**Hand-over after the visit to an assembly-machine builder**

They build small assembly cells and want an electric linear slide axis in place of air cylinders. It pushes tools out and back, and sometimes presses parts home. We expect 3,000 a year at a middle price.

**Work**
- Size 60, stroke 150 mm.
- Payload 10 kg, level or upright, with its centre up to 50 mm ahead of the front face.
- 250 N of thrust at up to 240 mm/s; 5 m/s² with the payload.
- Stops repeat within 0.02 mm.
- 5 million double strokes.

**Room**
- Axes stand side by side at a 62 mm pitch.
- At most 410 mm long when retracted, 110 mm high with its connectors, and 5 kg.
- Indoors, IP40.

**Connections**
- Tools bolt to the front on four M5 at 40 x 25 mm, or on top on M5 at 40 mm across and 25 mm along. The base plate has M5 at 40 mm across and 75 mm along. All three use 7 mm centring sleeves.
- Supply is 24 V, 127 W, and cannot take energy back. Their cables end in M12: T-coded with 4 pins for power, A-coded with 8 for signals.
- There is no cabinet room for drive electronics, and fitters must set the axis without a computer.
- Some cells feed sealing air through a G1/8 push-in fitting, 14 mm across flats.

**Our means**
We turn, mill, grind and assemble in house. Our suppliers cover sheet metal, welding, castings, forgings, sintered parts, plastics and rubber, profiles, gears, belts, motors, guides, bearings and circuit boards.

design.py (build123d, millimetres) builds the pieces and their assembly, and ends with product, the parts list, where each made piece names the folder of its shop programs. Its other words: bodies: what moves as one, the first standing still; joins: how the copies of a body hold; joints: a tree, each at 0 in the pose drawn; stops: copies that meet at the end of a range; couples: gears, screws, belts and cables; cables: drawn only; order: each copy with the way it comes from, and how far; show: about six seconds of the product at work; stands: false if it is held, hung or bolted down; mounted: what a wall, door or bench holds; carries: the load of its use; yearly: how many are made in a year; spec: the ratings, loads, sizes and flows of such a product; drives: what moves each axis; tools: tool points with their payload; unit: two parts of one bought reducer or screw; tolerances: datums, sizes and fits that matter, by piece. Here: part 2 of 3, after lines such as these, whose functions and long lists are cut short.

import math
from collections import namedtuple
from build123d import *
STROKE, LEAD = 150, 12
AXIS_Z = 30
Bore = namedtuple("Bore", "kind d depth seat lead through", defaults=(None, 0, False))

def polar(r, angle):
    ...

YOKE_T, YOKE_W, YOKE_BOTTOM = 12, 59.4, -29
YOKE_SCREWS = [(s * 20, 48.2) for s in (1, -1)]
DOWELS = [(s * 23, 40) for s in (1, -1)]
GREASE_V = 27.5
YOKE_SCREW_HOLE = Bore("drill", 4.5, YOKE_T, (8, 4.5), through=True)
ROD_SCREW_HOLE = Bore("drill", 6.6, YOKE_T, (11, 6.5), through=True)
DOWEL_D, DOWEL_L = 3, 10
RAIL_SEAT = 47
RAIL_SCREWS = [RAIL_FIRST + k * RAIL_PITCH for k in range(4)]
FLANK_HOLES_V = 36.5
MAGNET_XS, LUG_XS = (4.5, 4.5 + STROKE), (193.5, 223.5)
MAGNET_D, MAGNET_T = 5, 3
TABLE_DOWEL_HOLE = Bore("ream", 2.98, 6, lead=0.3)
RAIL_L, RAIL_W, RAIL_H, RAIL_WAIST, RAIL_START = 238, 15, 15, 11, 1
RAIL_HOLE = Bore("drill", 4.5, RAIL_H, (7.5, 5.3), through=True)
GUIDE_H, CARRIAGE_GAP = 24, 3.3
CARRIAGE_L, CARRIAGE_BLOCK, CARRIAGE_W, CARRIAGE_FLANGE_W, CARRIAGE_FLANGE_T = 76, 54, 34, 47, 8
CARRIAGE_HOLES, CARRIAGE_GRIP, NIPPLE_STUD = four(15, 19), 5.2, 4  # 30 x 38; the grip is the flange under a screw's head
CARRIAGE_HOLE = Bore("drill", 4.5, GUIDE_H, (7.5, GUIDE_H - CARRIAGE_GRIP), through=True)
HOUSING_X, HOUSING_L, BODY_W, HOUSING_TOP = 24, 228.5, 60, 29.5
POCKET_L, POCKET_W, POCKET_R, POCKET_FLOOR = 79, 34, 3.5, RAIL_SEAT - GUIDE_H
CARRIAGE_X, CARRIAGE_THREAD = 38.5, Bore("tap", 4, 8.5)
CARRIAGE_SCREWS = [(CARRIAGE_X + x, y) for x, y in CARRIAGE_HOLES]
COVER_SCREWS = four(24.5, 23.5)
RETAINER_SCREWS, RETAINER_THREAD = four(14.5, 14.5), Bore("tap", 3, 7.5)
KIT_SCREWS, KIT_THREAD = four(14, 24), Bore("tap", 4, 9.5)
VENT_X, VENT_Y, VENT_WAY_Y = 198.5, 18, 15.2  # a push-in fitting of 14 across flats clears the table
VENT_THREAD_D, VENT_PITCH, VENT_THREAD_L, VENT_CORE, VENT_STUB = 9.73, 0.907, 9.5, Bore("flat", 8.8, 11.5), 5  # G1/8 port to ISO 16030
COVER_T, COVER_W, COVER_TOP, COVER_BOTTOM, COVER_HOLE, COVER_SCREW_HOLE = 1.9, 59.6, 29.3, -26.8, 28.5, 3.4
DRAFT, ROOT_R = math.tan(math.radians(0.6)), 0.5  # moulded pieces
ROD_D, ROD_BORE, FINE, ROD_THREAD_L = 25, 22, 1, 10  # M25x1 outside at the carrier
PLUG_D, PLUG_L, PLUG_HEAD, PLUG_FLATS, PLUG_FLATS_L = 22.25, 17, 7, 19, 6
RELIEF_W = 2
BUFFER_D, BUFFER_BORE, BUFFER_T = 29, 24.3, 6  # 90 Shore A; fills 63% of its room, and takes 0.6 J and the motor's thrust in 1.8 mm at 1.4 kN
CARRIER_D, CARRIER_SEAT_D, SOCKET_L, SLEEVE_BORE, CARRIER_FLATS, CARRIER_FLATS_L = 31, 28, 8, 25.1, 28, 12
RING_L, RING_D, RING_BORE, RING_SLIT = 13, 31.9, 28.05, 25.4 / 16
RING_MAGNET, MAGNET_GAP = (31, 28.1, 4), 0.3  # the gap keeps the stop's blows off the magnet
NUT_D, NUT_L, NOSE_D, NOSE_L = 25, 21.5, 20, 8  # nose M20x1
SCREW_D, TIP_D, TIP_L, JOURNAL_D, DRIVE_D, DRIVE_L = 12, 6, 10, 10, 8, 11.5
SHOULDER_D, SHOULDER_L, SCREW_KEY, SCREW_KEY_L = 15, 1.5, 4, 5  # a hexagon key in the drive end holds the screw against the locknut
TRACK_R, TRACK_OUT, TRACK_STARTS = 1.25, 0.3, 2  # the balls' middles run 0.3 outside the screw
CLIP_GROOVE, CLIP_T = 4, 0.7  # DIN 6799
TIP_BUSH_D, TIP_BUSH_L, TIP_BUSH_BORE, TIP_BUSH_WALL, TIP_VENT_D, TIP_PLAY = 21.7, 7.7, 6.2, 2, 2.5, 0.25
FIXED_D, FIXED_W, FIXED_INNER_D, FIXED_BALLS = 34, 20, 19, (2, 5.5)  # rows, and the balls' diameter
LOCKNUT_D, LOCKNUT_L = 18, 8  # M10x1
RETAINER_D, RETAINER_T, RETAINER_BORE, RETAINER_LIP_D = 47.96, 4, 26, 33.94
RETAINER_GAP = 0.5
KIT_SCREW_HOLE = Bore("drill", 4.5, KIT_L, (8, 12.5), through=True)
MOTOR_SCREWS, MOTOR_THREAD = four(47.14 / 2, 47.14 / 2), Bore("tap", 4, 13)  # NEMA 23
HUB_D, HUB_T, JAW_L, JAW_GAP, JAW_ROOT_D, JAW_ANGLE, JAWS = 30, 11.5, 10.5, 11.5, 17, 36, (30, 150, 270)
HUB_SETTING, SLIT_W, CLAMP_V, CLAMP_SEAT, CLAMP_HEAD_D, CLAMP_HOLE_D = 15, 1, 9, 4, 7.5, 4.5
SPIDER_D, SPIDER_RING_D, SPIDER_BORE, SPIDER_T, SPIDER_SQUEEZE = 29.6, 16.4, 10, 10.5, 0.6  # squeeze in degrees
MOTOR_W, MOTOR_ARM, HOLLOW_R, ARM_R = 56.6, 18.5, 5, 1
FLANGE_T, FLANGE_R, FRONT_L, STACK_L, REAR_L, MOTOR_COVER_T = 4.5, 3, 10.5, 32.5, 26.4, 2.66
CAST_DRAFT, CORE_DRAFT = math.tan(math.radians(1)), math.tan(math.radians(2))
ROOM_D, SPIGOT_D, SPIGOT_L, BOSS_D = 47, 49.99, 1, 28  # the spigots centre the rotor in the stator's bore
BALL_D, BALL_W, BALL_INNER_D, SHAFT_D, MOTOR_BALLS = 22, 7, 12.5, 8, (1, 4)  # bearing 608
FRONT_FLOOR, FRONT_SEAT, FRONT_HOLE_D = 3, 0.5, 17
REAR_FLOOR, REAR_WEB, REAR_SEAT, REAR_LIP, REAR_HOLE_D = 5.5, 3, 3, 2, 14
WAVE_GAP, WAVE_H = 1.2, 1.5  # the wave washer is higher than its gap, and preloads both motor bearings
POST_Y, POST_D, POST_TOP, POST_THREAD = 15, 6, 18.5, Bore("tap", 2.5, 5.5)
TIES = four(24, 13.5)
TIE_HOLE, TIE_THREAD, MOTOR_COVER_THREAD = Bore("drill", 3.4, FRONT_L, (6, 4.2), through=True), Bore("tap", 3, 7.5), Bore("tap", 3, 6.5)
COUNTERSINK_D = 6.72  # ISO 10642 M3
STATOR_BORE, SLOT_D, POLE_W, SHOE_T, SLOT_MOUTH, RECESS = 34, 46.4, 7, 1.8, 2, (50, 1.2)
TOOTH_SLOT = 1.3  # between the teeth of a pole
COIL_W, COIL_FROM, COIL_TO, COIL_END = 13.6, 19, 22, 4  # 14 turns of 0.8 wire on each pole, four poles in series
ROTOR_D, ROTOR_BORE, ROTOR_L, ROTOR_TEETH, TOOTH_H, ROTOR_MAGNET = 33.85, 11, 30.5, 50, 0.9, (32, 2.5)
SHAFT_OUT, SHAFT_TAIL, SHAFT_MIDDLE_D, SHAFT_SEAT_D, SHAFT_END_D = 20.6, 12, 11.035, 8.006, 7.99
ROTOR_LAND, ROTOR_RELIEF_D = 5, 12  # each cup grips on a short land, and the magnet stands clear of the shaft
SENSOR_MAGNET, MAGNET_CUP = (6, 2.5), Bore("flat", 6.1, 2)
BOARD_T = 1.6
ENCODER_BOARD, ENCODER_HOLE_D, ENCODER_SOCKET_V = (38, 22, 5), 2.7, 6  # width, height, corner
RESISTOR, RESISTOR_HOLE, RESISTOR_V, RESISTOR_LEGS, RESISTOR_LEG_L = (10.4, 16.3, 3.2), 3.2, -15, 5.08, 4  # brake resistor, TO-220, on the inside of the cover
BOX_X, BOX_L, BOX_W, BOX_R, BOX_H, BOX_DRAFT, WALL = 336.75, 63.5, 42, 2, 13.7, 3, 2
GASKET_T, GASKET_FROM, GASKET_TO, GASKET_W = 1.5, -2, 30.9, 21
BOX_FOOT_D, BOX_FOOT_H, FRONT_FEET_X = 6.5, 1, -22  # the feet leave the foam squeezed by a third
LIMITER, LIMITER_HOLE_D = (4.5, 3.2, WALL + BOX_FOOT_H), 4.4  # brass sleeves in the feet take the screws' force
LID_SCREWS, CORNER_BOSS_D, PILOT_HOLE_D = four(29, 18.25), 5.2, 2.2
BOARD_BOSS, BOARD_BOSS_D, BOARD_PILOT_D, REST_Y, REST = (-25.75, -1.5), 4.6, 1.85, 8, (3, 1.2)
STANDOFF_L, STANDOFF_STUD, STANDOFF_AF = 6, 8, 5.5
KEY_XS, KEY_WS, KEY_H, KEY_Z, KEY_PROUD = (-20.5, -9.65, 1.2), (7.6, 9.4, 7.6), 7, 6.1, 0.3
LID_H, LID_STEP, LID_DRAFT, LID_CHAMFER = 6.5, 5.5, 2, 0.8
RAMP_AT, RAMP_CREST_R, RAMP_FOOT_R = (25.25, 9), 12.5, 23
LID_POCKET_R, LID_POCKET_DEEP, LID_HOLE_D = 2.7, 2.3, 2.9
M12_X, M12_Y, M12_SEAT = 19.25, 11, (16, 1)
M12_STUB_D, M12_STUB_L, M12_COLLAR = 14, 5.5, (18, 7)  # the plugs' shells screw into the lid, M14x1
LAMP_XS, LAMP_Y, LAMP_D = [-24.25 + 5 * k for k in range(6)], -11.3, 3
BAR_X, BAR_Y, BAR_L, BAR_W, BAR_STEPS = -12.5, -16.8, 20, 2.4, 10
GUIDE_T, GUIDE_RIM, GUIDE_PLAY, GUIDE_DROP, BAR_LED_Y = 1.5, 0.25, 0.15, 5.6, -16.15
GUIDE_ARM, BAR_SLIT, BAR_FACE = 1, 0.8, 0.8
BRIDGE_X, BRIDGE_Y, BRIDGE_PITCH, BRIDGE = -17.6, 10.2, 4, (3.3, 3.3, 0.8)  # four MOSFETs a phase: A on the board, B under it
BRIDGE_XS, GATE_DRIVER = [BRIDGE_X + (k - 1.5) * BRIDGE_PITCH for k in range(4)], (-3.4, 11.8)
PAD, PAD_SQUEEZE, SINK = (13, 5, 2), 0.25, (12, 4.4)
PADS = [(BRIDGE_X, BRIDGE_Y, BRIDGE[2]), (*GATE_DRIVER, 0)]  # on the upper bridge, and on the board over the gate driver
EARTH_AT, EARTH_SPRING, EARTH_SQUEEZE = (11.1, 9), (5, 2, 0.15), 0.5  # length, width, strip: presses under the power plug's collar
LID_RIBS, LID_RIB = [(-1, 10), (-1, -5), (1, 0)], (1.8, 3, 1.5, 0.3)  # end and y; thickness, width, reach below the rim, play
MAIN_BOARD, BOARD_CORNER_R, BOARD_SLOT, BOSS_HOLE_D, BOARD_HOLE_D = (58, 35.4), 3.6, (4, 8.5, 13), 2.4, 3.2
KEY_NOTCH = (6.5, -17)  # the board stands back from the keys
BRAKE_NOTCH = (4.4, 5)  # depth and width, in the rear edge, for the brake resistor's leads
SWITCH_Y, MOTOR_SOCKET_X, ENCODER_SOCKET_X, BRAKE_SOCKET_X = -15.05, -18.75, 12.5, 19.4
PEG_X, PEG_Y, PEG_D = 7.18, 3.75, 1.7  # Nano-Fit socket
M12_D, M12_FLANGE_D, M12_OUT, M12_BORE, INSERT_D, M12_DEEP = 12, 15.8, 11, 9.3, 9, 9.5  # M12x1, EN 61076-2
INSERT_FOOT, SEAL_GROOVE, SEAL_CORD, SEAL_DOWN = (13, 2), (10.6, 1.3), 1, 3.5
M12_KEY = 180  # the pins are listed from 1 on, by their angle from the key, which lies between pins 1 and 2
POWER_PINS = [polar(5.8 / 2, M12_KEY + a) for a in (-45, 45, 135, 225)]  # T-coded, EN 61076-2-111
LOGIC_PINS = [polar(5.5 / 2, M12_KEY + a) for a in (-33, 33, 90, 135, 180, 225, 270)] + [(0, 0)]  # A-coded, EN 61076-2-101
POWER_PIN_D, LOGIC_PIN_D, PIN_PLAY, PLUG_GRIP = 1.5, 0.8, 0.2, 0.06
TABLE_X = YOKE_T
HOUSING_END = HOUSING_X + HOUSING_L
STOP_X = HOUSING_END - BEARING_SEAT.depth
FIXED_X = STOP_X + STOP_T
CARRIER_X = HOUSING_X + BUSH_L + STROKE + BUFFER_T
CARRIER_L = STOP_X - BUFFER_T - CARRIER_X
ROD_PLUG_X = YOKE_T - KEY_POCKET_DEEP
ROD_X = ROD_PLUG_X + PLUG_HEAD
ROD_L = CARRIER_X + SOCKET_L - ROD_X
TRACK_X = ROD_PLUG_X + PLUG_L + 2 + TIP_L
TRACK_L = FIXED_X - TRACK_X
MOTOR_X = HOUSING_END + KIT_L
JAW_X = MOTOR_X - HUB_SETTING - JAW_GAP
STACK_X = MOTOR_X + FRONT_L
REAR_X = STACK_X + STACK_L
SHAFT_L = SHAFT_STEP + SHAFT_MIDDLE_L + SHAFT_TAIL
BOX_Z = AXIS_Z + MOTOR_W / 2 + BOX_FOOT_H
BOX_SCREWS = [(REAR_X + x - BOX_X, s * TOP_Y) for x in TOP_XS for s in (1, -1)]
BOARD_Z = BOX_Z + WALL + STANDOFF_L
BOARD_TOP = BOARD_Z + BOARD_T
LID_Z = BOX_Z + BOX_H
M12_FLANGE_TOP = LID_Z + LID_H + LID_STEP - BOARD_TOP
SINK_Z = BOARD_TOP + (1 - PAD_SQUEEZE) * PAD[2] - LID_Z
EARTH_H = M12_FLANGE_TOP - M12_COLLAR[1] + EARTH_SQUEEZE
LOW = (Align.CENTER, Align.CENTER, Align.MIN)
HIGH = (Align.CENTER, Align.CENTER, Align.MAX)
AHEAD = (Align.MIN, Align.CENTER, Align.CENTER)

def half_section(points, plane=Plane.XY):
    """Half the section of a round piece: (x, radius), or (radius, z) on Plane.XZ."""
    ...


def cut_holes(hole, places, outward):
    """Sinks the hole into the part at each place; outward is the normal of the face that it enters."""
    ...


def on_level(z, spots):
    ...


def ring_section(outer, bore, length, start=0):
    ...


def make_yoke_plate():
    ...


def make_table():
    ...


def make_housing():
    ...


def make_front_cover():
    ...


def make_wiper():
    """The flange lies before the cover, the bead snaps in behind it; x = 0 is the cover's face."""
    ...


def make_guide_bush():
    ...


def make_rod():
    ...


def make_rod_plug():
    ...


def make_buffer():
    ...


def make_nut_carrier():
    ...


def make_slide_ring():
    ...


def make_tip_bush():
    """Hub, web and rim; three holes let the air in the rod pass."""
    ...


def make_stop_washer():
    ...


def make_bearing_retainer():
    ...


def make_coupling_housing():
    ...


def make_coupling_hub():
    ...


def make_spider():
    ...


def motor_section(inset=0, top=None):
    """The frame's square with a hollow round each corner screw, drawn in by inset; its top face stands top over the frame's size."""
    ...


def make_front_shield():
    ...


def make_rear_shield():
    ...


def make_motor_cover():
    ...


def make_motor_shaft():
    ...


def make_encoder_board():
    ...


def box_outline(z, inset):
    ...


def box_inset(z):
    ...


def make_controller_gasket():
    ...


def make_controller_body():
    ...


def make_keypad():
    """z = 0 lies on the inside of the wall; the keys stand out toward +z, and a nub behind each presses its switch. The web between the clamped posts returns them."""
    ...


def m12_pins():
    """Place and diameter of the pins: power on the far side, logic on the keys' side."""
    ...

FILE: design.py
def main_board_outline():
    with BuildSketch() as outline:
        Rectangle(*MAIN_BOARD)
        with Locations(*LID_SCREWS):
            Circle(BOARD_CORNER_R, mode=Mode.SUBTRACT)
        with Locations((BOARD_SLOT[0], 0)):
            RectangleRounded(*BOARD_SLOT[1:], 1.5, mode=Mode.SUBTRACT)
        with Locations(KEY_NOTCH):
            RectangleRounded(*MAIN_BOARD, 1.5, align=(Align.MAX, Align.MAX), mode=Mode.SUBTRACT)
        with Locations((MAIN_BOARD[0] / 2, 0)):
            RectangleRounded(2 * BRAKE_NOTCH[0], BRAKE_NOTCH[1], 1.5, mode=Mode.SUBTRACT)
    return outline.sketch


def make_main_board():
    with BuildPart() as board:
        with BuildSketch():
            add(main_board_outline())
            screws = [(BOARD_BOSS, BOSS_HOLE_D), *[(at, BOARD_HOLE_D) for at in BOX_SCREWS[:2]]]
            pegs = [((MOTOR_SOCKET_X + PEG_X, s * PEG_Y), PEG_D) for s in (1, -1)]
            for at, d in screws + pegs + [(at, d + PIN_PLAY) for at, d in m12_pins()]:
                with Locations(at):
                    Circle(d / 2, mode=Mode.SUBTRACT)
        extrude(amount=BOARD_T)
    return board.part


def under_lid_top(inset):
    """All that lies under the lid's top face, or under a face inset below it: flat in front, then an S-shaped ramp that sweeps back at the sides."""
    (x, y), run, low, far = RAMP_AT, RAMP_FOOT_R - RAMP_CREST_R, LID_H - inset, 1.2 * BOX_L
    r = (run ** 2 + LID_STEP ** 2) / (4 * LID_STEP)
    slope = 2 * math.atan(LID_STEP / run)
    turn = (-(RAMP_FOOT_R + RAMP_CREST_R) / 2 + inset * math.sin(slope), LID_H + LID_STEP / 2 - inset * math.cos(slope))
    with BuildSketch() as profile:
        with BuildLine():
            Polyline((-RAMP_CREST_R, low + LID_STEP), (0, low + LID_STEP), (0, -WALL), (-far, -WALL), (-far, low), (-RAMP_FOOT_R, low))
            RadiusArc((-RAMP_FOOT_R, low), turn, -(r + inset))
            RadiusArc(turn, (-RAMP_CREST_R, low + LID_STEP), r - inset)
        make_face()
    edge = Plane.XZ.shift_origin((x, 0, 0)).offset(y) * profile.sketch
    with BuildPart() as block:
        revolve(edge, Axis((x, -y, 0), (0, 0, 1)), 90)
        mirror(about=Plane.XZ)
        extrude(edge, amount=2 * y, dir=(0, 1, 0))
        with Locations((x, 0, -WALL)):
            Box(BOX_L, BOX_W + 1, low + LID_STEP + WALL, align=(Align.MIN, Align.CENTER, Align.MIN))
    return block.part


def lid_solid(inset):
    high = LID_H + LID_STEP + 1
    with BuildPart() as solid:
        loft([box_outline(0, inset), box_outline(high, inset + high * math.tan(math.radians(LID_DRAFT)))])
        add(under_lid_top(inset), mode=Mode.INTERSECT)
    return solid.part


def lid_top(x):
    return LID_H + LID_STEP * (x > 0)


def upper_edges(shape):
    """Where the lid's flanks meet its top."""
    flanks = [f for f in shape.faces() if f.bounding_box().min.Z < 0.1 < f.bounding_box().max.Z]
    return [e for f in flanks for e in f.edges() if e.bounding_box().min.Z > 1]


def lid_outside():
    with BuildPart() as outside:
        add(lid_solid(0))
        chamfer(upper_edges(outside), LID_CHAMFER)
        for x, y in LID_SCREWS:  # open pockets for the screws' heads
            with BuildSketch(Plane.XY.offset(lid_top(x) - LID_POCKET_DEEP)):
                with Locations((x + math.copysign(LID_POCKET_R, x), y + math.copysign(LID_POCKET_R, y))):
                    RectangleRounded(4 * LID_POCKET_R, 4 * LID_POCKET_R, LID_POCKET_R)
            extrude(amount=LID_H, taper=-LID_DRAFT, mode=Mode.SUBTRACT)
    return outside.part


def lid_room(stock=0):
    """The inside of the lid and the holes that lead out of it; with stock it is the casting's, where the plugs' holes are only cored."""
    high, (collar_d, collar_l), cored = LID_H + LID_STEP, M12_COLLAR, (M12_STUB_D - FINE) / 2 - stock
    with BuildPart() as room:
        add(lid_solid(WALL))
        fillet(upper_edges(room), ROOT_R)
        with Locations(*LID_SCREWS):
            Cone(CORNER_BOSS_D / 2 + 0.8, CORNER_BOSS_D / 2 + 0.8 + high * CORE_DRAFT, high, align=LOW, mode=Mode.SUBTRACT)
        with BuildSketch(Plane.XY.offset(high - collar_l)):  # webs from the collars to the rear wall
            with Locations(*[(BOX_L / 2 - WALL, s * (M12_Y + 1)) for s in (1, -1)]):
                Rectangle(3 * WALL, 4 * WALL)
        extrude(amount=collar_l, taper=-LID_DRAFT, mode=Mode.SUBTRACT)
        with Locations(*[(M12_X, s * M12_Y, high) for s in (1, -1)]):
            Cone(collar_d / 2, collar_d / 2 + collar_l * CORE_DRAFT, collar_l, align=HIGH, mode=Mode.SUBTRACT)
            if stock:
                Cone(cored, cored - collar_l * CORE_DRAFT, collar_l, align=HIGH)
            else:
                Cylinder(M12_STUB_D / 2, collar_l, align=HIGH)
                Cylinder(M12_SEAT[0] / 2, M12_SEAT[1], align=HIGH)
        add(lid_fingers(), mode=Mode.SUBTRACT)
        for x, y in LID_SCREWS:
            long = lid_top(x) - LID_POCKET_DEEP
            with Locations((x, y)):
                Cone(LID_HOLE_D / 2 + long * CORE_DRAFT, LID_HOLE_D / 2, long, align=LOW)
        extrude(Plane.XY.offset(LID_H) * lamp_outlines(0), amount=WALL, dir=(0, 0, -1))
    return room.part


def lid_fingers():
    """What reaches down past the lid's rim: a heat sink over each thermal pad, and three ribs that locate the lid in the body."""
    thick, wide, reach, play = LID_RIB
    with BuildPart() as fingers:
        for x, y, level in PADS:
            with BuildSketch(Plane.XY.offset(SINK_Z + level)):
                with Locations((x, y)):
                    RectangleRounded(*SINK, 1)
            extrude(amount=LID_H - WALL / 2 - SINK_Z - level, taper=-LID_DRAFT)
        for end, y in LID_RIBS:
            with BuildSketch():
                with Locations((end * (BOX_L / 2 - WALL - thick / 2), y)):
                    Rectangle(thick + 2 * play, wide)
            extrude(amount=lid_top(end) - WALL / 2, taper=-LID_DRAFT)
            with BuildSketch():
                with Locations((end * (BOX_L / 2 - WALL - thick / 2 - play), y)):
                    Rectangle(thick, wide)
            extrude(amount=-reach, taper=LID_DRAFT)
    return fingers.part


def lamp_outlines(play):
    with BuildSketch() as lamps:
        with Locations(*[(x, LAMP_Y) for x in LAMP_XS]):
            Circle(LAMP_D / 2 - play)
        with Locations((BAR_X, BAR_Y)):
            SlotOverall(BAR_L - 2 * play, BAR_W - 2 * play)
    return lamps.sketch


def make_lid(stock=0):
    with BuildPart() as lid:
        add(lid_outside())
        add(lid_fingers())
        add(lid_room(stock), mode=Mode.SUBTRACT)
    return lid.part


def bar_slits():
    """The slits that part the bar into one light pipe for each step, up to its thin face."""
    with BuildPart() as slits:
        with BuildSketch(Plane.XY.offset(WALL - BAR_FACE)):
            with Locations((BAR_X, BAR_Y)):
                with GridLocations(BAR_L / BAR_STEPS, 0, BAR_STEPS - 1, 1):
                    Rectangle(BAR_SLIT, BAR_W - 2 * GUIDE_PLAY)
        extrude(amount=BAR_FACE - WALL - GUIDE_T - GUIDE_DROP, taper=-0.6)
    return slits.part


def make_light_guide():
    """z = 0 lies under the lid's top wall. Two arms carry the bar by its ends."""
    with BuildPart() as guide:
        with BuildSketch():
            with Locations((sum(LAMP_XS) / len(LAMP_XS), LAMP_Y)):
                SlotCenterToCenter(LAMP_XS[-1] - LAMP_XS[0], LAMP_D + 2 * GUIDE_RIM)
            with Locations(*[(BAR_X + s * (BAR_L - BAR_W + GUIDE_ARM / 2) / 2, (BAR_Y + LAMP_Y) / 2) for s in (1, -1)]):
                Rectangle(GUIDE_ARM, LAMP_Y - BAR_Y)
        extrude(amount=-GUIDE_T)
        extrude(lamp_outlines(GUIDE_PLAY), amount=WALL, dir=(0, 0, 1))
        for lamp in lamp_outlines(GUIDE_PLAY).faces():
            extrude(lamp, amount=GUIDE_T + GUIDE_DROP, dir=(0, 0, -1), taper=1)
        add(bar_slits(), mode=Mode.SUBTRACT)
    return guide.part


# ---------------------------------------------------------------- bought units

def rail_section(play):
    w, n, h = RAIL_W / 2 + play, RAIL_WAIST / 2 + play, RAIL_H
    with BuildSketch(Plane.YZ) as section:
        with BuildLine():
            Polyline((0, -play), (w, -play), (w, h * 0.45), (n, h * 0.58), (n, h * 0.68), (w, h * 0.8), (w, h * 0.95 + play), (w - h * 0.05, h + play), (0, h + play))
            mirror(about=Plane.YZ)
        make_face()
    return section.sketch


def make_guide_rail():
    with BuildPart() as rail:
        extrude(rail_section(0), amount=RAIL_L, dir=(1, 0, 0))
        cut_holes(RAIL_HOLE, [(x - RAIL_START, 0, RAIL_H) for x in RAIL_SCREWS], (0, 0, 1))
    return rail.part


def make_carriage():
    with BuildPart() as carriage:
        with Locations((0, 0, GUIDE_H)):
            Box(CARRIAGE_BLOCK, CARRIAGE_W, GUIDE_H - CARRIAGE_GAP, align=HIGH)
            Box(CARRIAGE_BLOCK, CARRIAGE_FLANGE_W, CARRIAGE_FLANGE_T, align=HIGH)
        chamfer(carriage.edges().filter_by(Axis.X), 0.5)
        extrude(rail_section(0.05), amount=CARRIAGE_L, both=True, mode=Mode.SUBTRACT)
        cut_holes(CARRIAGE_HOLE, on_level(0, CARRIAGE_HOLES), (0, 0, -1))
    return carriage.part


def make_return_cap():
    with BuildPart() as cap:
        with Locations((CARRIAGE_BLOCK / 2, 0, CARRIAGE_GAP)):
            Box((CARRIAGE_L - CARRIAGE_BLOCK) / 2, CARRIAGE_W - 1, GUIDE_H - CARRIAGE_GAP - 0.5, align=(Align.MIN, Align.CENTER, Align.MIN))
        chamfer(cap.edges().filter_by(Axis.X), 1)
        extrude(rail_section(0.1), amount=CARRIAGE_L, both=True, mode=Mode.SUBTRACT)
        cut_holes(Bore("flat", 3, NIPPLE_STUD + 1), [(CARRIAGE_L / 2, 0, RAIL_SEAT - GREASE_V)], (1, 0, 0))
    return cap.part


def make_grease_nipple():
    with BuildPart() as nipple:
        with BuildSketch(Plane.YZ):
            RegularPolygon(2.5, 6, major_radius=False)
        extrude(amount=-2)
        revolve(half_section([(0, 0), (0, 1.5), (NIPPLE_STUD, 1.5), (NIPPLE_STUD, 0)]), Axis.X)
        revolve(half_section([(-2, 0), (-2, 1.5), (-3, 1.5), (-3.6, 2), (-5, 1.4), (-5, 0.6), (-4, 0.6), (-4, 0)]), Axis.X)
    return nipple.part


def make_ball_screw():
    """x = 0 is the shoulder that seats on the fixed bearing."""
    r, tip, journal, drive = SCREW_D / 2, TIP_D / 2, JOURNAL_D / 2, DRIVE_D / 2 - 0.005
    front, clip, back = -TRACK_L - TIP_L, -TRACK_L - TIP_BUSH_L - TIP_PLAY, FIXED_W + LOCKNUT_L
    with BuildPart() as screw:
        revolve(half_section([(front, 0), (front, tip - 0.3), (front + 0.3, tip), (clip - CLIP_T - 0.05, tip), (clip - CLIP_T - 0.05, CLIP_GROOVE / 2), (clip, CLIP_GROOVE / 2), (clip, tip),
                              (-TRACK_L, tip), (-TRACK_L, r - 0.6), (-TRACK_L + 0.6, r), (-SHOULDER_L, r), (-SHOULDER_L, SHOULDER_D / 2), (0, SHOULDER_D / 2), (0, journal),
                              (back - 0.5, journal), (back, journal - 0.5), (back, drive), (back + DRIVE_L - 0.5, drive), (back + DRIVE_L, drive - 0.5), (back + DRIVE_L, 0)]), Axis.X)
        with BuildSketch(Plane.YZ.offset(back + DRIVE_L)):
            RegularPolygon(SCREW_KEY / 2, 6, major_radius=False)
        extrude(amount=-SCREW_KEY_L, mode=Mode.SUBTRACT)
        with BuildPart(mode=Mode.PRIVATE) as track:  # one turn of the right-hand ball track
            path = Edge.make_helix(LEAD, LEAD, r + TRACK_OUT, normal=(1, 0, 0))
            with BuildSketch(Plane(path @ 0, z_dir=path % 0)):
                Circle(TRACK_R)
            sweep(path=path, is_frenet=True)
        for turn in range(1, math.ceil(TRACK_L / LEAD) + 1):
            for start in range(TRACK_STARTS):
                with Locations(Location((-SHOULDER_L - 2 * TRACK_R - turn * LEAD, 0, 0), (360 * start / TRACK_STARTS, 0, 0))):
                    add(track.part, mode=Mode.SUBTRACT)
    return screw.part


def make_ball_nut():
    bore = SCREW_D / 2 + 0.05
    with BuildPart() as nut:
        revolve(half_section([(0, bore), (0, NOSE_D / 2 - 0.6), (0.6, NOSE_D / 2), (NOSE_L, NOSE_D / 2), (NOSE_L, NUT_D / 2 - 0.5), (NOSE_L + 0.5, NUT_D / 2),
                              (NOSE_L + NUT_L - 0.3, NUT_D / 2), (NOSE_L + NUT_L, NUT_D / 2 - 0.3), (NOSE_L + NUT_L, bore)]), Axis.X)
        with BuildSketch(Plane.YZ.offset(NOSE_L + NUT_L)):  # holes for a pin spanner
            with PolarLocations(NOSE_D / 2 - 0.5, 2):
                Circle(1.25)
        extrude(amount=-3, mode=Mode.SUBTRACT)
    return nut.part


def make_ring(outer, bore, length, lead=0):
    """Rings of bearings, magnets and pins, along z."""
    with BuildPart() as ring:
        Cylinder(outer / 2, length, align=LOW)
        if lead:
            chamfer(ring.edges().filter_by(GeomType.CIRCLE), lead)
        if bore:
            Hole(bore / 2)
    return ring.part


def make_inner_ring(inner, bore, width, rows, ball):
    with BuildPart() as ring:
        add(make_ring(inner, bore, width))
        with Locations(*[(0, 0, width * (k + 0.5) / rows) for k in range(rows)]):
            Torus(inner / 2 + 0.3 * ball, ball / 2 + 0.02, mode=Mode.SUBTRACT)
    return ring.part


def make_outer_ring(outer, inner, width, rows, ball):
    """A bearing's outer ring with its seals, which are set back, and its rows of balls."""
    with BuildPart() as ring:
        add(make_ring(outer, inner + 0.1, width, 0.3))
        with Locations((0, 0, 0), (0, 0, width)):
            Cylinder(inner / 2 + 0.6 * ball, 0.6, mode=Mode.SUBTRACT)
        with Locations(*[(0, 0, width * (k + 0.5) / rows) for k in range(rows)]):
            Torus(inner / 2 + 0.3 * ball, ball / 2)
    return ring.part


def make_locknut():
    with BuildPart() as nut:
        revolve(half_section([(0, JOURNAL_D / 2), (0, 7), (0.5, LOCKNUT_D / 2), (LOCKNUT_L, LOCKNUT_D / 2), (LOCKNUT_L, JOURNAL_D / 2)]), Axis.X)
        with BuildSketch(Plane.YZ):
            with PolarLocations(LOCKNUT_D / 2, 4):
                Rectangle(4, 3)
        extrude(amount=LOCKNUT_L, mode=Mode.SUBTRACT)
    return nut.part


def make_clip():
    with BuildPart() as clip:
        with BuildSketch():
            Circle(4.5)
            Circle(CLIP_GROOVE / 2, mode=Mode.SUBTRACT)
            Polygon((0, -1.7), (2, -1.7), (5, -2.8), (5, 2.8), (2, 1.7), (0, 1.7), align=None, mode=Mode.SUBTRACT)
        extrude(amount=CLIP_T)
    return clip.part


def make_vent_filter():
    with BuildPart() as vent:
        Cylinder(VENT_THREAD_D / 2, VENT_STUB, align=HIGH)
        with BuildSketch():
            RegularPolygon(6, 6, major_radius=False)
        extrude(amount=3)
        revolve(half_section([(0, 3), (4.8, 3), (4, 4), (0, 4.3)], Plane.XZ), Axis.Z)
        Cylinder(3, VENT_STUB, align=HIGH, mode=Mode.SUBTRACT)
    return vent.part


def make_stator():
    bore, pitch = STATOR_BORE / 2, 360 / ROTOR_TEETH
    with BuildSketch() as slots:
        Circle(SLOT_D / 2)
        Circle(bore + SHOE_T, mode=Mode.SUBTRACT)
        with PolarLocations(SLOT_D / 2, 8):
            Rectangle(SLOT_D / 2, POLE_W, mode=Mode.SUBTRACT)
        with PolarLocations(bore + SHOE_T / 2, 8, 22.5):
            Rectangle(2 * SHOE_T, SLOT_MOUTH)
        for k in (-2, -1, 0, 1, 2):  # six teeth on each pole
            with PolarLocations(bore, 8, k * pitch):
                Rectangle(2 * TOOTH_H, TOOTH_SLOT)
        Circle(bore)
    with BuildPart() as stator:
        with BuildSketch(Plane.YZ):
            add(motor_section())
            add(slots.sketch, mode=Mode.SUBTRACT)
            with Locations(*TIES):
                Circle(TIE_HOLE.d / 2, mode=Mode.SUBTRACT)
        extrude(amount=STACK_L)
        cut_holes(Bore("flat", *RECESS), [(0, 0, 0)], (-1, 0, 0))
        cut_holes(Bore("flat", *RECESS), [(STACK_L, 0, 0)], (1, 0, 0))
    return stator.part


def make_stator_coil():
    with BuildPart() as coil:
        with BuildSketch(Plane.XY.offset(COIL_FROM)):
            with Locations((STACK_L / 2, 0)):
                RectangleRounded(STACK_L + 2 * (COIL_END - RECESS[1]), COIL_W, COIL_END)
                Rectangle(STACK_L - 2 * RECESS[1], POLE_W, mode=Mode.SUBTRACT)
        extrude(amount=COIL_TO - COIL_FROM)
    return coil.part


def make_rotor():
    """Two toothed cups, half a tooth apart, with the magnet between them."""
    cup, pitch = (ROTOR_L - ROTOR_MAGNET[1]) / 2, 360 / ROTOR_TEETH
    with BuildPart() as rotor:
        for x, turn in ((0, 0), (ROTOR_L - cup, pitch / 2)):
            with BuildSketch(Plane.YZ.offset(x)):
                Polygon(*[polar(ROTOR_D / 2 - TOOTH_H * sunk, turn + (k + at) * pitch) for k in range(ROTOR_TEETH) for at, sunk in ((0, 0), (0.4, 0), (0.7, 1))], align=None)
            extrude(amount=cup)
        revolve(ring_section(ROTOR_MAGNET[0], ROTOR_BORE, ROTOR_MAGNET[1], cup), Axis.X)
        cut_holes(Bore("flat", ROTOR_BORE, ROTOR_L), [(0, 0, 0)], (-1, 0, 0))
        revolve(ring_section(ROTOR_RELIEF_D, 0, ROTOR_L - 2 * ROTOR_LAND, ROTOR_LAND), Axis.X, mode=Mode.SUBTRACT)
    return rotor.part


def make_wave_washer():
    thick, outer, inner = 0.3, 21.6, 17.8
    wave = (WAVE_H - thick) / 2
    rims = [Edge.make_spline([(*polar(d / 2, a), wave + wave * math.cos(math.radians(3 * a))) for a in range(0, 360, 10)], periodic=True) for d in (inner, outer)]
    with BuildPart() as washer:
        extrude(Face.make_surface_from_curves(*rims), amount=thick, dir=(0, 0, 1))
    return washer.part


def make_m12_shell():
    """z = 0 is the flange's top, level with the lid; the seal's groove lies in the bore. A driver on the M12 thread screws it in."""
    bore, stub, flange, r, under = M12_BORE / 2, M12_STUB_D / 2, M12_FLANGE_D / 2, M12_D / 2, -M12_SEAT[1]
    low, groove, above, below = under - M12_STUB_L, SEAL_GROOVE[0] / 2, -SEAL_DOWN + SEAL_GROOVE[1] / 2, -SEAL_DOWN - SEAL_GROOVE[1] / 2
    with BuildPart() as shell:
        revolve(half_section([(bore + 0.7, low), (stub - 0.5, low), (stub, low + 0.5), (stub, under), (flange, under), (flange, -0.3), (flange - 0.3, 0), (r, 0), (r, M12_OUT - 2.2),
                              (r - 0.7, M12_OUT - 1.5), (r - 0.7, M12_OUT - 0.3), (r - 1, M12_OUT), (bore, M12_OUT), (bore, above), (groove, above), (groove, below), (bore, below),
                              (bore, low + 1.2)], Plane.XZ), Axis.Z)
    return shell.part


def make_m12_insert(pins, d):
    """Stands on the board and reaches up into the shell."""
    end = M12_FLANGE_TOP + M12_OUT
    with BuildPart() as insert:
        Cylinder(INSERT_D / 2, end - 0.3, align=LOW)
        chamfer(insert.edges().group_by(Axis.Z)[-1], 0.2)
        Cylinder(INSERT_FOOT[0] / 2, INSERT_FOOT[1], align=LOW)
        with BuildSketch(Plane.XY.offset(end)):
            Circle(INSERT_D / 2 - 0.35)
            with Locations(polar(INSERT_D / 2, M12_KEY)):
                Circle(1.1, mode=Mode.SUBTRACT)
        extrude(amount=-M12_DEEP, mode=Mode.SUBTRACT)
        with Locations(*pins):
            Hole(d / 2)
    return insert.part


def make_m12_pin(d):
    with BuildPart() as pin:
        with Locations((0, 0, -BOARD_T - 1)):
            Cylinder(d / 2, BOARD_T + M12_FLANGE_TOP + M12_OUT - 2, align=LOW)
        chamfer(pin.edges().filter_by(GeomType.CIRCLE), d / 4)
    return pin.part


def make_o_ring():
    with BuildPart() as ring:
        Torus((INSERT_D + SEAL_CORD) / 2, SEAL_CORD / 2)
    return ring.part


def make_block(length, width, height):
    with BuildPart() as block:
        Box(length, width, height, align=LOW)
    return block.part


def make_socket(length, width, height, deep):
    """A board socket whose mouth looks toward +x from x = 0; a rib inside keys the plug."""
    with BuildPart() as socket:
        Box(length, width, height, align=(Align.MAX, Align.CENTER, Align.MIN))
        add(make_lead_plug(length, width - PLUG_GRIP, height, deep), mode=Mode.SUBTRACT)
    return socket.part


def make_lead_plug(length, width, height, deep):
    with BuildPart() as plug:
        with Locations((-deep, 0, height / 2)):
            Box(deep + length / 2, width - 1.2, height - 1, align=AHEAD)
        with Locations((-deep, height / 2, height - 0.5)):
            Box(deep, 0.8, 0.8, align=AHEAD, mode=Mode.SUBTRACT)
    return plug.part


def make_key_switch():
    """Side-push switch; the plunger looks toward -y."""
    with BuildPart() as switch:
        Box(4.5, 2.6, 3.3, align=LOW)
        with Locations((0, -1.7, 1.65)):
            Box(2, 0.8, 1.2)
    return switch.part


def make_brake_resistor():
    """z = 0 lies on the cover and the origin is the screw's hole; the legs point along y."""
    with BuildPart() as resistor:
        with Locations((0, -RESISTOR_HOLE)):
            Box(*RESISTOR, align=(Align.CENTER, Align.MIN, Align.MAX))
        Hole(RESISTOR_HOLE / 2)
        with Locations(*[(s * RESISTOR_LEGS / 2, RESISTOR[1] - RESISTOR_HOLE, -RESISTOR[2] / 2) for s in (1, -1)]):
            Box(0.8, RESISTOR_LEG_L, 0.5, align=(Align.CENTER, Align.MIN, Align.CENTER))
    return resistor.part


def make_earth_spring():
    """A strip bent to a Z; its foot is soldered to the board."""
    length, width, strip = EARTH_SPRING
    low, high = strip / 2, EARTH_H - strip / 2
    with BuildPart() as spring:
        with BuildSketch(Plane.YZ):
            with BuildLine():
                FilletPolyline((-length / 2, low), (length / 2, low), (-length / 2, high), (length / 2, high), radius=0.5)
            trace(line_width=strip)
        extrude(amount=width / 2, both=True)
    return spring.part


def make_nut():
    """ISO 4032 M3."""
    with BuildPart() as nut:
        with BuildSketch():
            RegularPolygon(5.5 / 2, 6, major_radius=False)
            Circle(1.5, mode=Mode.SUBTRACT)
        extrude(amount=2.4)
    return nut.part


def make_standoff():
    with BuildPart() as standoff:
        with BuildSketch():
            RegularPolygon(STANDOFF_AF / 2, 6, major_radius=False)
        extrude(amount=STANDOFF_L)
        Cylinder(1.5, STANDOFF_STUD, align=HIGH)
        cut_holes(Bore("flat", 3, STANDOFF_L - 1.5), [(0, 0, STANDOFF_L)], (0, 0, 1))
    return standoff.part


# Heads: diameter, height, size of the socket
CAP_HEADS = {2.5: (4.5, 2.2, 2.4), 3: (5.5, 3, 2.5), 4: (7, 4, 3), 6: (10, 6, 5)}
OTHER_HEADS = {"button": (5.7, 1.65, 2), 3: (5.6, 2.4, 3), 2.5: (5, 2.1, 2.6), 2.2: (4.2, 1.8, 2)}


def make_cap_screw(d, length, lobes=False):
    head, high, key = CAP_HEADS[d]
    with BuildPart() as screw:
        revolve(half_section([(0, -length), (0.38 * d, -length), (d / 2, 0.12 * d - length), (d / 2, 0), (head / 2, 0), (head / 2, 0.9 * high), (head / 2 - 0.1 * high, high), (0, high)], Plane.XZ), Axis.Z)
        with BuildSketch(Plane.XY.offset(high)):
            if lobes:  # ISO 10664
                Circle(0.48 * d)
                with PolarLocations(0.52 * d, 6):
                    Circle(0.18 * d, mode=Mode.SUBTRACT)
            else:
                RegularPolygon(key / 2, 6, major_radius=False)
        extrude(amount=-0.55 * high, mode=Mode.SUBTRACT)
    return screw.part


def make_round_screw(d, length, button=False):
    head, high, key = OTHER_HEADS["button" if button else d]
    rim, crown = (0.15, 0.21) if button else (0.45, 0.29)
    with BuildPart() as screw:
        with BuildSketch(Plane.XZ):
            with BuildLine():
                Polyline((crown * head, high), (0, high), (0, -length), (0.38 * d, -length), (d / 2, 0.12 * d - length), (d / 2, 0), (head / 2, 0), (head / 2, rim * high))
                RadiusArc((head / 2, rim * high), (crown * head, high), -head / 2)
            make_face()
        revolve(axis=Axis.Z)
        with BuildSketch(Plane.XY.offset(high)):
            if button:
                RegularPolygon(key / 2, 6, major_radius=False)
            else:
                Rectangle(key, key / 4)
                Rectangle(key / 4, key)
        extrude(amount=-0.6 * high, mode=Mode.SUBTRACT)
    return screw.part


def make_sunk_screw(d, length):
    with BuildPart() as screw:
        revolve(half_section([(0, -length), (0.4 * d, -length), (d / 2, 0.1 * d - length), (d / 2, (d - COUNTERSINK_D) / 2), (COUNTERSINK_D / 2, 0), (0, 0)], Plane.XZ), Axis.Z)
        with BuildSketch():
            RegularPolygon(1, 6, major_radius=False)
        extrude(amount=-1.3, mode=Mode.SUBTRACT)
    return screw.part


# Nano-Fit 4-pole, SH 7-pole and SH 4-pole: length, width, height, depth of the mouth
MOTOR_SOCKET, ENCODER_SOCKET, BRAKE_SOCKET, SH_MOUTH = (10.4, 11, 4.6, 7), (4.3, 9, 2.9, 2.8), (4.3, 6, 2.9, 2.8), 2.6
MOTOR_MOUTH, ENCODER_MOUTH, BRAKE_MOUTH = BOX_X + MOTOR_SOCKET_X + MOTOR_SOCKET[0], BOX_X + ENCODER_SOCKET_X - SH_MOUTH, BOX_X + BRAKE_SOCKET_X + SH_MOUTH
ENCODER_FACE, SENSOR_MOUTH, MOTOR_END = REAR_X + POST_TOP + BOARD_T, AXIS_Z + ENCODER_SOCKET_V + SH_MOUTH, REAR_X + REAR_L
KEY_WALL_Y = -BOX_W / 2 + WALL + box_inset(KEY_Z)

# Turns that lay a piece's z along the product; a screw's shank then points the way named
Z_TO_X, SHANK_REAR, SHANK_FRONT, SHANK_UP, FLAT_TO_X = (0, 90, 0), (0, -90, 0), (0, 90, 0), (180, 0, 0), (90, 90, 0)


def on_axis(x, turn=(0, 0, 0), y=0, v=0):
    return Location((x, y, AXIS_Z + v), turn)


def in_box(x, y, z, turn=(0, 0, 0)):
    return Location((BOX_X + x, y, z), turn)


if __name__ == "__main__":
    housing, table, yoke_plate, front_cover, wiper = make_housing(), make_table(), make_yoke_plate(), make_front_cover(), make_wiper()
    guide_bush, rod, rod_plug, buffer, nut_carrier = make_guide_bush(), make_rod(), make_rod_plug(), make_buffer(), make_nut_carrier()
    slide_ring, tip_bush, stop_washer, bearing_retainer = make_slide_ring(), make_tip_bush(), make_stop_washer(), make_bearing_retainer()
    coupling_housing, coupling_hub, spider = make_coupling_housing(), make_coupling_hub(), make_spider()
    front_shield, rear_shield, motor_cover, motor_shaft, encoder_board = make_front_shield(), make_rear_shield(), make_motor_cover(), make_motor_shaft(), make_encoder_board()
    controller_gasket, controller_body, keypad = make_controller_gasket(), make_controller_body(), make_keypad()
    main_board, lid, light_guide = make_main_board(), make_lid(), make_light_guide()
    guide_rail, carriage, return_cap, grease_nipple = make_guide_rail(), make_carriage(), make_return_cap(), make_grease_nipple()
    ball_screw, ball_nut, locknut, clip, vent_filter = make_ball_screw(), make_ball_nut(), make_locknut(), make_clip(), make_vent_filter()
    fixed_inner, fixed_outer = make_inner_ring(FIXED_INNER_D, JOURNAL_D, FIXED_W, *FIXED_BALLS), make_outer_ring(FIXED_D, FIXED_INNER_D, FIXED_W, *FIXED_BALLS)

    motor_inner, motor_outer = make_inner_ring(BALL_INNER_D, SHAFT_D, BALL_W, *MOTOR_BALLS), make_outer_ring(BALL_D, BALL_INNER_D, BALL_W, *MOTOR_BALLS)
    ring_magnet, table_magnet, sensor_magnet = make_ring(*RING_MAGNET), make_ring(MAGNET_D, 0, MAGNET_T, 0.2), make_ring(SENSOR_MAGNET[0], 0, SENSOR_MAGNET[1], 0.2)
    dowel, stator, stator_coil, rotor, wave_washer = make_ring(DOWEL_D, 0, DOWEL_L, 0.3), make_stator(), make_stator_coil(), make_rotor(), make_wave_washer()
    plug_shell, power_insert, power_pin = make_m12_shell(), make_m12_insert(POWER_PINS, POWER_PIN_D), make_m12_pin(POWER_PIN_D)
    logic_insert, logic_pin = make_m12_insert(LOGIC_PINS, LOGIC_PIN_D), make_m12_pin(LOGIC_PIN_D)
    o_ring, bridge, thermal_pad, key_switch, standoff = make_o_ring(), make_block(*BRIDGE), make_block(*PAD), make_key_switch(), make_standoff()
    motor_socket, motor_plug = make_socket(*MOTOR_SOCKET), make_lead_plug(*MOTOR_SOCKET)
    encoder_socket, encoder_plug = make_socket(*ENCODER_SOCKET), make_lead_plug(*ENCODER_SOCKET)
    brake_socket, brake_plug, brake_resistor = make_socket(*BRAKE_SOCKET), make_lead_plug(*BRAKE_SOCKET), make_brake_resistor()
    resistor_screw, resistor_nut, earth_spring, limiter = make_sunk_screw(3, 10), make_nut(), make_earth_spring(), make_ring(*LIMITER)
    yoke_screw, rod_screw, lid_screw, long_lid_screw = make_cap_screw(4, 16, True), make_cap_screw(6, 16, True), make_cap_screw(2.5, 10, True), make_cap_screw(2.5, 16, True)
    rail_screw, carriage_screw, kit_screw, motor_screw, clamp_screw = (make_cap_screw(4, length) for length in (16, 12, 40, 16, 12))
    retainer_screw, tie_screw = (make_cap_screw(3, length) for length in (10, 45))
    cover_screw, box_screw, motor_cover_screw = make_round_screw(3, 8, True), make_round_screw(3, 8, True), make_sunk_screw(3, 8)
    encoder_screw, board_screw, boss_screw = make_round_screw(2.5, 6), make_round_screw(3, 5), make_round_screw(2.2, 6.5)
    guide = on_axis(HOUSING_X + CARRIAGE_X, (180, 0, 0), v=RAIL_SEAT)
    slide_hub, motor_hub = on_axis(JAW_X - HUB_T), on_axis(JAW_X + JAW_GAP + HUB_T, (0, 180, 0))
    bearing_xs = (MOTOR_X + FRONT_SEAT, REAR_X + REAR_SEAT)
    encoder_places = (in_box(ENCODER_MOUTH - BOX_X, 0, BOARD_TOP, (0, 0, 180)), Location((ENCODER_FACE, 0, SENSOR_MOUTH), (180, 90, 0)))
    assembly = Compound(children=[
        on_axis(HOUSING_X) * housing,  # Housing-1
        on_axis(TABLE_X) * table,  # Table-1
        on_axis(0) * yoke_plate,  # Yoke plate-1
        *[on_axis(YOKE_SCREW_HOLE.seat[1], SHANK_REAR, y, v) * yoke_screw for y, v in YOKE_SCREWS],  # Yoke screw
        on_axis(ROD_SCREW_HOLE.seat[1], SHANK_REAR) * rod_screw,  # Rod screw-1
        *[on_axis(YOKE_T + TABLE_DOWEL_HOLE.depth - DOWEL_L, Z_TO_X, y, v) * dowel for y, v in DOWELS],  # Dowel
        *[on_axis(TABLE_X + x, (-90, 0, 0), -YOKE_W / 2, FLANK_HOLES_V) * table_magnet for x in MAGNET_XS],  # Table magnet
        on_axis(TABLE_X + RAIL_START, (180, 0, 0), v=RAIL_SEAT) * guide_rail,  # Guide rail-1
        *[on_axis(TABLE_X + x, SHANK_UP, v=RAIL_SEAT - RAIL_H + RAIL_HOLE.seat[1]) * rail_screw for x in RAIL_SCREWS],  # Rail screw
        guide * carriage,  # Carriage-1
        *[guide * Location((0, 0, 0), (0, 0, turn)) * return_cap for turn in (0, 180)],  # Return cap
        on_axis(HOUSING_X + CARRIAGE_X - CARRIAGE_L / 2, v=GREASE_V) * grease_nipple,  # Grease nipple-1
        *[on_axis(HOUSING_X + x, y=y, v=POCKET_FLOOR + CARRIAGE_GRIP) * carriage_screw for x, y in CARRIAGE_SCREWS],  # Carriage screw
        on_axis(HOUSING_X + VENT_X, y=VENT_Y, v=HOUSING_TOP) * vent_filter,  # Vent filter-1
        on_axis(HOUSING_X - COVER_T, FLAT_TO_X) * front_cover,  # Front cover-1
        *[on_axis(HOUSING_X - COVER_T, SHANK_REAR, y, v) * cover_screw for y, v in COVER_SCREWS],  # Cover screw
        on_axis(HOUSING_X - COVER_T) * wiper,  # Wiper-1
        on_axis(HOUSING_X) * guide_bush,  # Guide bush-1
        on_axis(ROD_PLUG_X) * rod_plug,  # Rod plug-1
        on_axis(ROD_X) * rod,  # Rod-1
        *[on_axis(x, Z_TO_X) * buffer for x in (CARRIER_X - BUFFER_T, CARRIER_X + CARRIER_L)],  # Buffer
        on_axis(CARRIER_X) * nut_carrier,  # Nut carrier-1
        on_axis(CARRIER_X) * slide_ring,  # Slide ring-1
        on_axis(CARRIER_X + RING_L + MAGNET_GAP, Z_TO_X) * ring_magnet,  # Ring magnet-1
        on_axis(CARRIER_X + SOCKET_L) * ball_nut,  # Ball nut-1
        on_axis(FIXED_X) * ball_screw,  # Ball screw-1
        on_axis(TRACK_X - TIP_BUSH_L) * tip_bush,  # Tip bush-1
        on_axis(TRACK_X - TIP_BUSH_L - TIP_PLAY - CLIP_T, Z_TO_X) * clip,  # Tip clip-1
        on_axis(STOP_X) * stop_washer,  # Stop washer-1
        on_axis(FIXED_X, Z_TO_X) * fixed_inner,  # Fixed bearing inner ring-1
        on_axis(FIXED_X, Z_TO_X) * fixed_outer,  # Fixed bearing outer ring-1
        on_axis(FIXED_X + FIXED_W) * locknut,  # Locknut-1
        on_axis(HOUSING_END + RETAINER_GAP) * bearing_retainer,  # Bearing retainer-1
        *[on_axis(HOUSING_END + RETAINER_GAP + RETAINER_T, SHANK_FRONT, y, v) * retainer_screw for y, v in RETAINER_SCREWS],  # Retainer screw
        on_axis(HOUSING_END) * coupling_housing,  # Coupling housing-1
        *[on_axis(MOTOR_X - KIT_SCREW_HOLE.seat[1], SHANK_FRONT, y, v) * kit_screw for y, v in KIT_SCREWS],  # Kit screw
        *[place * coupling_hub for place in (slide_hub, motor_hub)],  # Coupling hub
        *[place * Location((HUB_T / 2, -CLAMP_SEAT, CLAMP_V), (90, 0, 0)) * clamp_screw for place in (slide_hub, motor_hub)],  # Clamp screw
        on_axis(JAW_X + (JAW_GAP - SPIDER_T) / 2) * spider,  # Spider-1
        on_axis(MOTOR_X) * front_shield,  # Front shield-1
        *[on_axis(MOTOR_X + FLANGE_T, SHANK_FRONT, y, v) * motor_screw for y, v in MOTOR_SCREWS],  # Motor screw
        *[on_axis(MOTOR_X + TIE_HOLE.seat[1], SHANK_REAR, y, v) * tie_screw for y, v in TIES],  # Tie screw
        on_axis(STACK_X) * stator,  # Stator-1
        *[on_axis(STACK_X, (45 * k, 0, 0)) * stator_coil for k in range(8)],  # Stator coil
        on_axis(STACK_X + (STACK_L - ROTOR_L) / 2) * rotor,  # Rotor-1
        on_axis(MOTOR_X - SHAFT_OUT) * motor_shaft,  # Motor shaft-1
        *[on_axis(x, Z_TO_X) * motor_inner for x in bearing_xs],  # Motor bearing inner ring
        *[on_axis(x, Z_TO_X) * motor_outer for x in bearing_xs],  # Motor bearing outer ring
        on_axis(REAR_X + REAR_SEAT + BALL_W, Z_TO_X) * wave_washer,  # Wave washer-1
        on_axis(REAR_X) * rear_shield,  # Rear shield-1
        on_axis(MOTOR_X - SHAFT_OUT + SHAFT_L - MAGNET_CUP.depth, Z_TO_X) * sensor_magnet,  # Encoder magnet-1
        on_axis(REAR_X + POST_TOP, FLAT_TO_X) * encoder_board,  # Encoder board-1
        *[on_axis(ENCODER_FACE, SHANK_FRONT, s * POST_Y) * encoder_screw for s in (1, -1)],  # Encoder screw
        *[place * encoder_socket for place in encoder_places],  # Encoder socket
        *[place * encoder_plug for place in encoder_places],  # Encoder plug
        on_axis(MOTOR_END, FLAT_TO_X) * motor_cover,  # Motor cover-1
        *[on_axis(MOTOR_END + MOTOR_COVER_T, SHANK_FRONT, y, v) * motor_cover_screw for y, v in TIES],  # Motor cover screw
        on_axis(MOTOR_END, FLAT_TO_X, v=RESISTOR_V) * brake_resistor,  # Brake resistor-1
        on_axis(MOTOR_END + MOTOR_COVER_T, SHANK_FRONT, v=RESISTOR_V) * resistor_screw,  # Resistor screw-1
        on_axis(MOTOR_END - RESISTOR[2], (-90, -90, 0), v=RESISTOR_V) * resistor_nut,  # Resistor nut-1
        in_box(0, 0, BOX_Z - GASKET_T) * controller_gasket,  # Controller gasket-1
        in_box(0, 0, BOX_Z) * controller_body,  # Controller body-1
        *[in_box(x, y, BOX_Z - BOX_FOOT_H) * limiter for x, y in BOX_SCREWS],  # Limiter
        *[in_box(x, y, BOX_Z + WALL) * standoff for x, y in BOX_SCREWS[:2]],  # Standoff
        *[in_box(x, y, BOX_Z + WALL) * box_screw for x, y in BOX_SCREWS[2:]],  # Body screw
        in_box(0, KEY_WALL_Y, BOX_Z + KEY_Z, (90 + BOX_DRAFT, 0, 0)) * keypad,  # Keypad-1
        in_box(0, 0, BOARD_Z) * main_board,  # Main board-1
        *[in_box(x, y, BOARD_TOP) * board_screw for x, y in BOX_SCREWS[:2]],  # Board screw
        in_box(*BOARD_BOSS, BOARD_TOP) * boss_screw,  # Boss screw-1
        *[in_box(x, SWITCH_Y, BOARD_Z, (0, 180, 0)) * key_switch for x in KEY_XS],  # Key switch
        *[in_box(x, BRIDGE_Y, z) * bridge for z in (BOARD_TOP, BOARD_Z - BRIDGE[2]) for x in BRIDGE_XS],  # Bridge
        *[in_box(x, y, BOARD_TOP + level) * thermal_pad for x, y, level in PADS],  # Thermal pad
        in_box(*EARTH_AT, BOARD_TOP) * earth_spring,  # Earth spring-1
        Location((BRAKE_MOUTH, 0, BOARD_TOP)) * brake_socket,  # Brake socket-1
        Location((BRAKE_MOUTH, 0, BOARD_TOP)) * brake_plug,  # Brake plug-1
        Location((MOTOR_MOUTH, 0, BOARD_TOP)) * motor_socket,  # Motor socket-1
        Location((MOTOR_MOUTH, 0, BOARD_TOP)) * motor_plug,  # Motor plug-1
        in_box(M12_X, M12_Y, BOARD_TOP) * power_insert,  # Power plug insert-1
        *[in_box(M12_X + x, M12_Y + y, BOARD_TOP) * power_pin for x, y in POWER_PINS],  # Power plug pin
        in_box(M12_X, -M12_Y, BOARD_TOP) * logic_insert,  # Logic plug insert-1
        *[in_box(M12_X + x, -M12_Y + y, BOARD_TOP) * logic_pin for x, y in LOGIC_PINS],  # Logic plug pin
        *[in_box(M12_X, s * M12_Y, BOARD_TOP + M12_FLANGE_TOP) * plug_shell for s in (1, -1)],  # Plug shell
        *[in_box(M12_X, s * M12_Y, BOARD_TOP + M12_FLANGE_TOP - SEAL_DOWN) * o_ring for s in (1, -1)],  # Plug seal
        in_box(0, 0, LID_Z) * lid,  # Lid-1
        in_box(0, 0, LID_Z + LID_H - WALL) * light_guide,  # Light guide-1
        *[in_box(x, y, LID_Z + lid_top(x) - LID_POCKET_DEEP) * lid_screw for x, y in LID_SCREWS if x < 0],  # Front lid screw
        *[in_box(x, y, LID_Z + lid_top(x) - LID_POCKET_DEEP) * long_lid_screw for x, y in LID_SCREWS if x > 0],  # Rear lid screw
    ])


def copies(name, count):
    return [f"{name}-{k + 1}" for k in range(count)]


def made(folder, material, finish, **more):
    return {"folder": folder, "material": material, "finish": finish, **more}


def bought(name, material, finish, grams, **more):
    return {"bought": name, "material": material, "finish": finish, "grams": grams, **more}


def thread(male, d, pitch, start, end):
    return {"male": male, "d": d, "pitch": pitch, "from": list(start), "to": list(end)}


def along_x(male, d, pitch, start, end):
    return thread(male, d, pitch, (start, 0, 0), (end, 0, 0))


def shank(d, pitch, length):
    return [thread(True, d, pitch, (0, 0, 0), (0, 0, -length))]


def put(names, way=None, travel=None, **more):
    return {"put": [names] if isinstance(names, str) else names, **({"from": way, "travel": travel} if way else {}), **more}


def group(name, *steps):
    return {"group": name, "steps": list(steps)}


def centred_shield(face_x, spigot_x, seat_x):
    """A shield seats on the stator's face, and its bearing's seat runs true to its spigot."""
    spigot = [spigot_x, SPIGOT_D / 2, 0]
    return {"datums": [[face_x, (SPIGOT_D + MOTOR_W) / 4, 0], spigot],
            "features": [{"at": spigot, "size": "h7"}, {"at": [seat_x, BALL_D / 2, 0], "size": "H7", "position": 0.02}]}


def motor_lead(k):
    """From the winding, up through shield, floor and board, and forward into the plug."""
    y, plug_z, slot_x = (k - 1.5) * 2, BOARD_TOP + MOTOR_SOCKET[2] / 2, BOX_X + BOARD_SLOT[0] - 1
    return {"d": 1.3, "finish": ("red plastic", "blue plastic", "green plastic", "black plastic")[k],
            "through": [["frame", [REAR_X + 1.5, y, AXIS_Z + COIL_TO], [0, 0, 1]], ["frame", [REAR_X + 1.5, y, BOX_Z], [0, 0, 1]], ["frame", [slot_x, y, BOARD_Z - 1], [0, 0, 1]],
                        ["frame", [MOTOR_MOUTH + MOTOR_SOCKET[0] / 2, 1.25 * y, plug_z], [-1, 0, 0]]]}


def encoder_lead(k):
    """From the encoder's board up into the controller, forward under the main board, and round through its slot into the plug."""
    y, x, plug_z, under = k - 3, ENCODER_FACE + ENCODER_SOCKET[2] / 2, BOARD_TOP + ENCODER_SOCKET[2] / 2, BOARD_Z - 2.5
    plug_x = ENCODER_MOUTH - ENCODER_SOCKET[0] / 2
    return {"d": 0.7, "finish": "grey plastic",
            "through": [["frame", [x, y, SENSOR_MOUTH + ENCODER_SOCKET[0] / 2], [0, 0, 1]], ["frame", [x, y, under - 3.5], [0, 0, 1]], ["frame", [x - 3.5, y, under], [-1, 0, 0]],
                        ["frame", [plug_x, y, under], [-1, 0, 0]], ["frame", [plug_x - (plug_z - under) / 2, y, (plug_z + under) / 2], [0, 0, 1]], ["frame", [plug_x, y, plug_z], [1, 0, 0]]]}


def brake_lead(k):
    """From a leg of the resistor up through shield, floor and the board's notch, and forward into the plug. Two leads share each leg's current."""
    y, x, plug_z = k - 1.5, MOTOR_END - RESISTOR[2] + 0.5, BOARD_TOP + BRAKE_SOCKET[2] / 2
    leg = [MOTOR_END - RESISTOR[2] / 2, math.copysign(RESISTOR_LEGS / 2, y) + 0.8 * (k % 2 - 0.5), AXIS_Z + RESISTOR_V - RESISTOR_HOLE + RESISTOR[1] + RESISTOR_LEG_L]
    return {"d": 0.7, "finish": "white plastic",
            "through": [["frame", leg, [0, 0, 1]], ["frame", [x, y, AXIS_Z + ROOM_D / 2], [0, 0, 1]], ["frame", [x, y, BOARD_Z], [0, 0, 1]],
                        ["frame", [BRAKE_MOUTH + BRAKE_SOCKET[0] / 2, y, plug_z], [-1, 0, 0]]]}


FRONT, REAR, ABOVE, BELOW, NEAR = [-1, 0, 0], [1, 0, 0], [0, 0, 1], [0, 0, -1], [0, -1, 0]
GUIDE = "profile rail and flanged carriage 15, long, 238 long, 13.4 kN"
BALL_SCREW = "ball screw and nut 12 x 12, thread 190 long, 4.6 kN"
FIXED_BEARING = "double-row angular contact ball bearing 10 x 34 x 20, sealed, 13.4 kN"
STEPPER = "frameless hybrid stepper motor 57 x 32.5, 1.8 degrees, 24 V, 5.3 A, 1 N m"
POWER_PLUG = "circular connector insert M12 T, 4 pins, male, board mount, 63 V, 12 A"
LOGIC_PLUG = "circular connector insert M12 A, 8 pins, male, board mount, 30 V, 2 A"
ANODISED = "anodised aluminium"
GUIDE_PARTS = ["Guide rail-1", "Carriage-1", *copies("Return cap", 2), "Grease nipple-1"]
POWER_PARTS = ["Power plug insert-1", *copies("Power plug pin", 4)]
LOGIC_PARTS = ["Logic plug insert-1", *copies("Logic plug pin", 8)]
ON_MAIN_BOARD = [*copies("Key switch", 3), *copies("Bridge", 8), "Motor socket-1", "Encoder socket-1", "Brake socket-1", "Earth spring-1", *POWER_PARTS[1:], *LOGIC_PARTS[1:]]
LOCKED = [("Yoke screw", 2, "Table-1"), ("Rod screw", 1, "Rod plug-1"), ("Rail screw", 4, "Table-1"), ("Carriage screw", 4, "Housing-1"), ("Retainer screw", 4, "Housing-1"),
          ("Locknut", 1, "Ball screw-1"), ("Rod", 1, "Nut carrier-1"), ("Ball nut", 1, "Nut carrier-1"), ("Plug shell", 2, "Lid-1")]

product = {
    "name": "Electric mini slide, size 60, stroke 150",
    "yearly": 3000,
    "pieces": {
        "Housing": made("housing", "aluminium 6063-T6", ANODISED),
        "Table": made("table", "aluminium 6063-T6", ANODISED),
        "Yoke plate": made("yoke_plate", "aluminium 6061-T6", ANODISED),
        "Front cover": made("front_cover", "stainless spring steel 301", "stainless steel"),
        "Wiper": made("wiper", "TPU", "black rubber"),
        "Guide bush": made("guide_bush", "acetal (POM)", "black plastic"),
        "Rod": made("rod", "stainless steel 304", "stainless steel", threads=[along_x(True, ROD_D, FINE, ROD_L - ROD_THREAD_L, ROD_L)]),
        "Rod plug": made("rod_plug", "stainless steel 303", "stainless steel", threads=[along_x(False, 6, 1, 0, PLUG_L)]),
        "Buffer": made("buffer", "rubber NBR", "black rubber"),
        "Nut carrier": made("nut_carrier", "aluminium 6061-T6", "aluminium", threads=[along_x(False, ROD_D, FINE, 0, SOCKET_L - RELIEF_W), along_x(False, NOSE_D, FINE, SOCKET_L, SOCKET_L + NOSE_L)]),
        "Slide ring": made("slide_ring", "acetal (POM)", "white plastic"),
        "Tip bush": made("tip_bush", "acetal (POM)", "white plastic"),
        "Stop washer": made("stop_washer", "free-cutting steel 11SMnPb30", "blackened steel"),
        "Bearing retainer": made("bearing_retainer", "free-cutting steel 11SMnPb30", "blackened steel"),
        "Coupling housing": made("coupling_housing", "aluminium 6063-T6", ANODISED),
        "Coupling hub": made("coupling_hub", "aluminium 7075-T6", "aluminium"),
        "Spider": made("spider", "TPU", "red plastic"),
        "Front shield": made("front_shield", "aluminium A380", "aluminium"),
        "Rear shield": made("rear_shield", "aluminium A380", "aluminium"),
        "Motor cover": made("motor_cover", "aluminium 5052-H32", "aluminium"),
        "Motor shaft": made("motor_shaft", "stainless steel 303", "ground steel"),
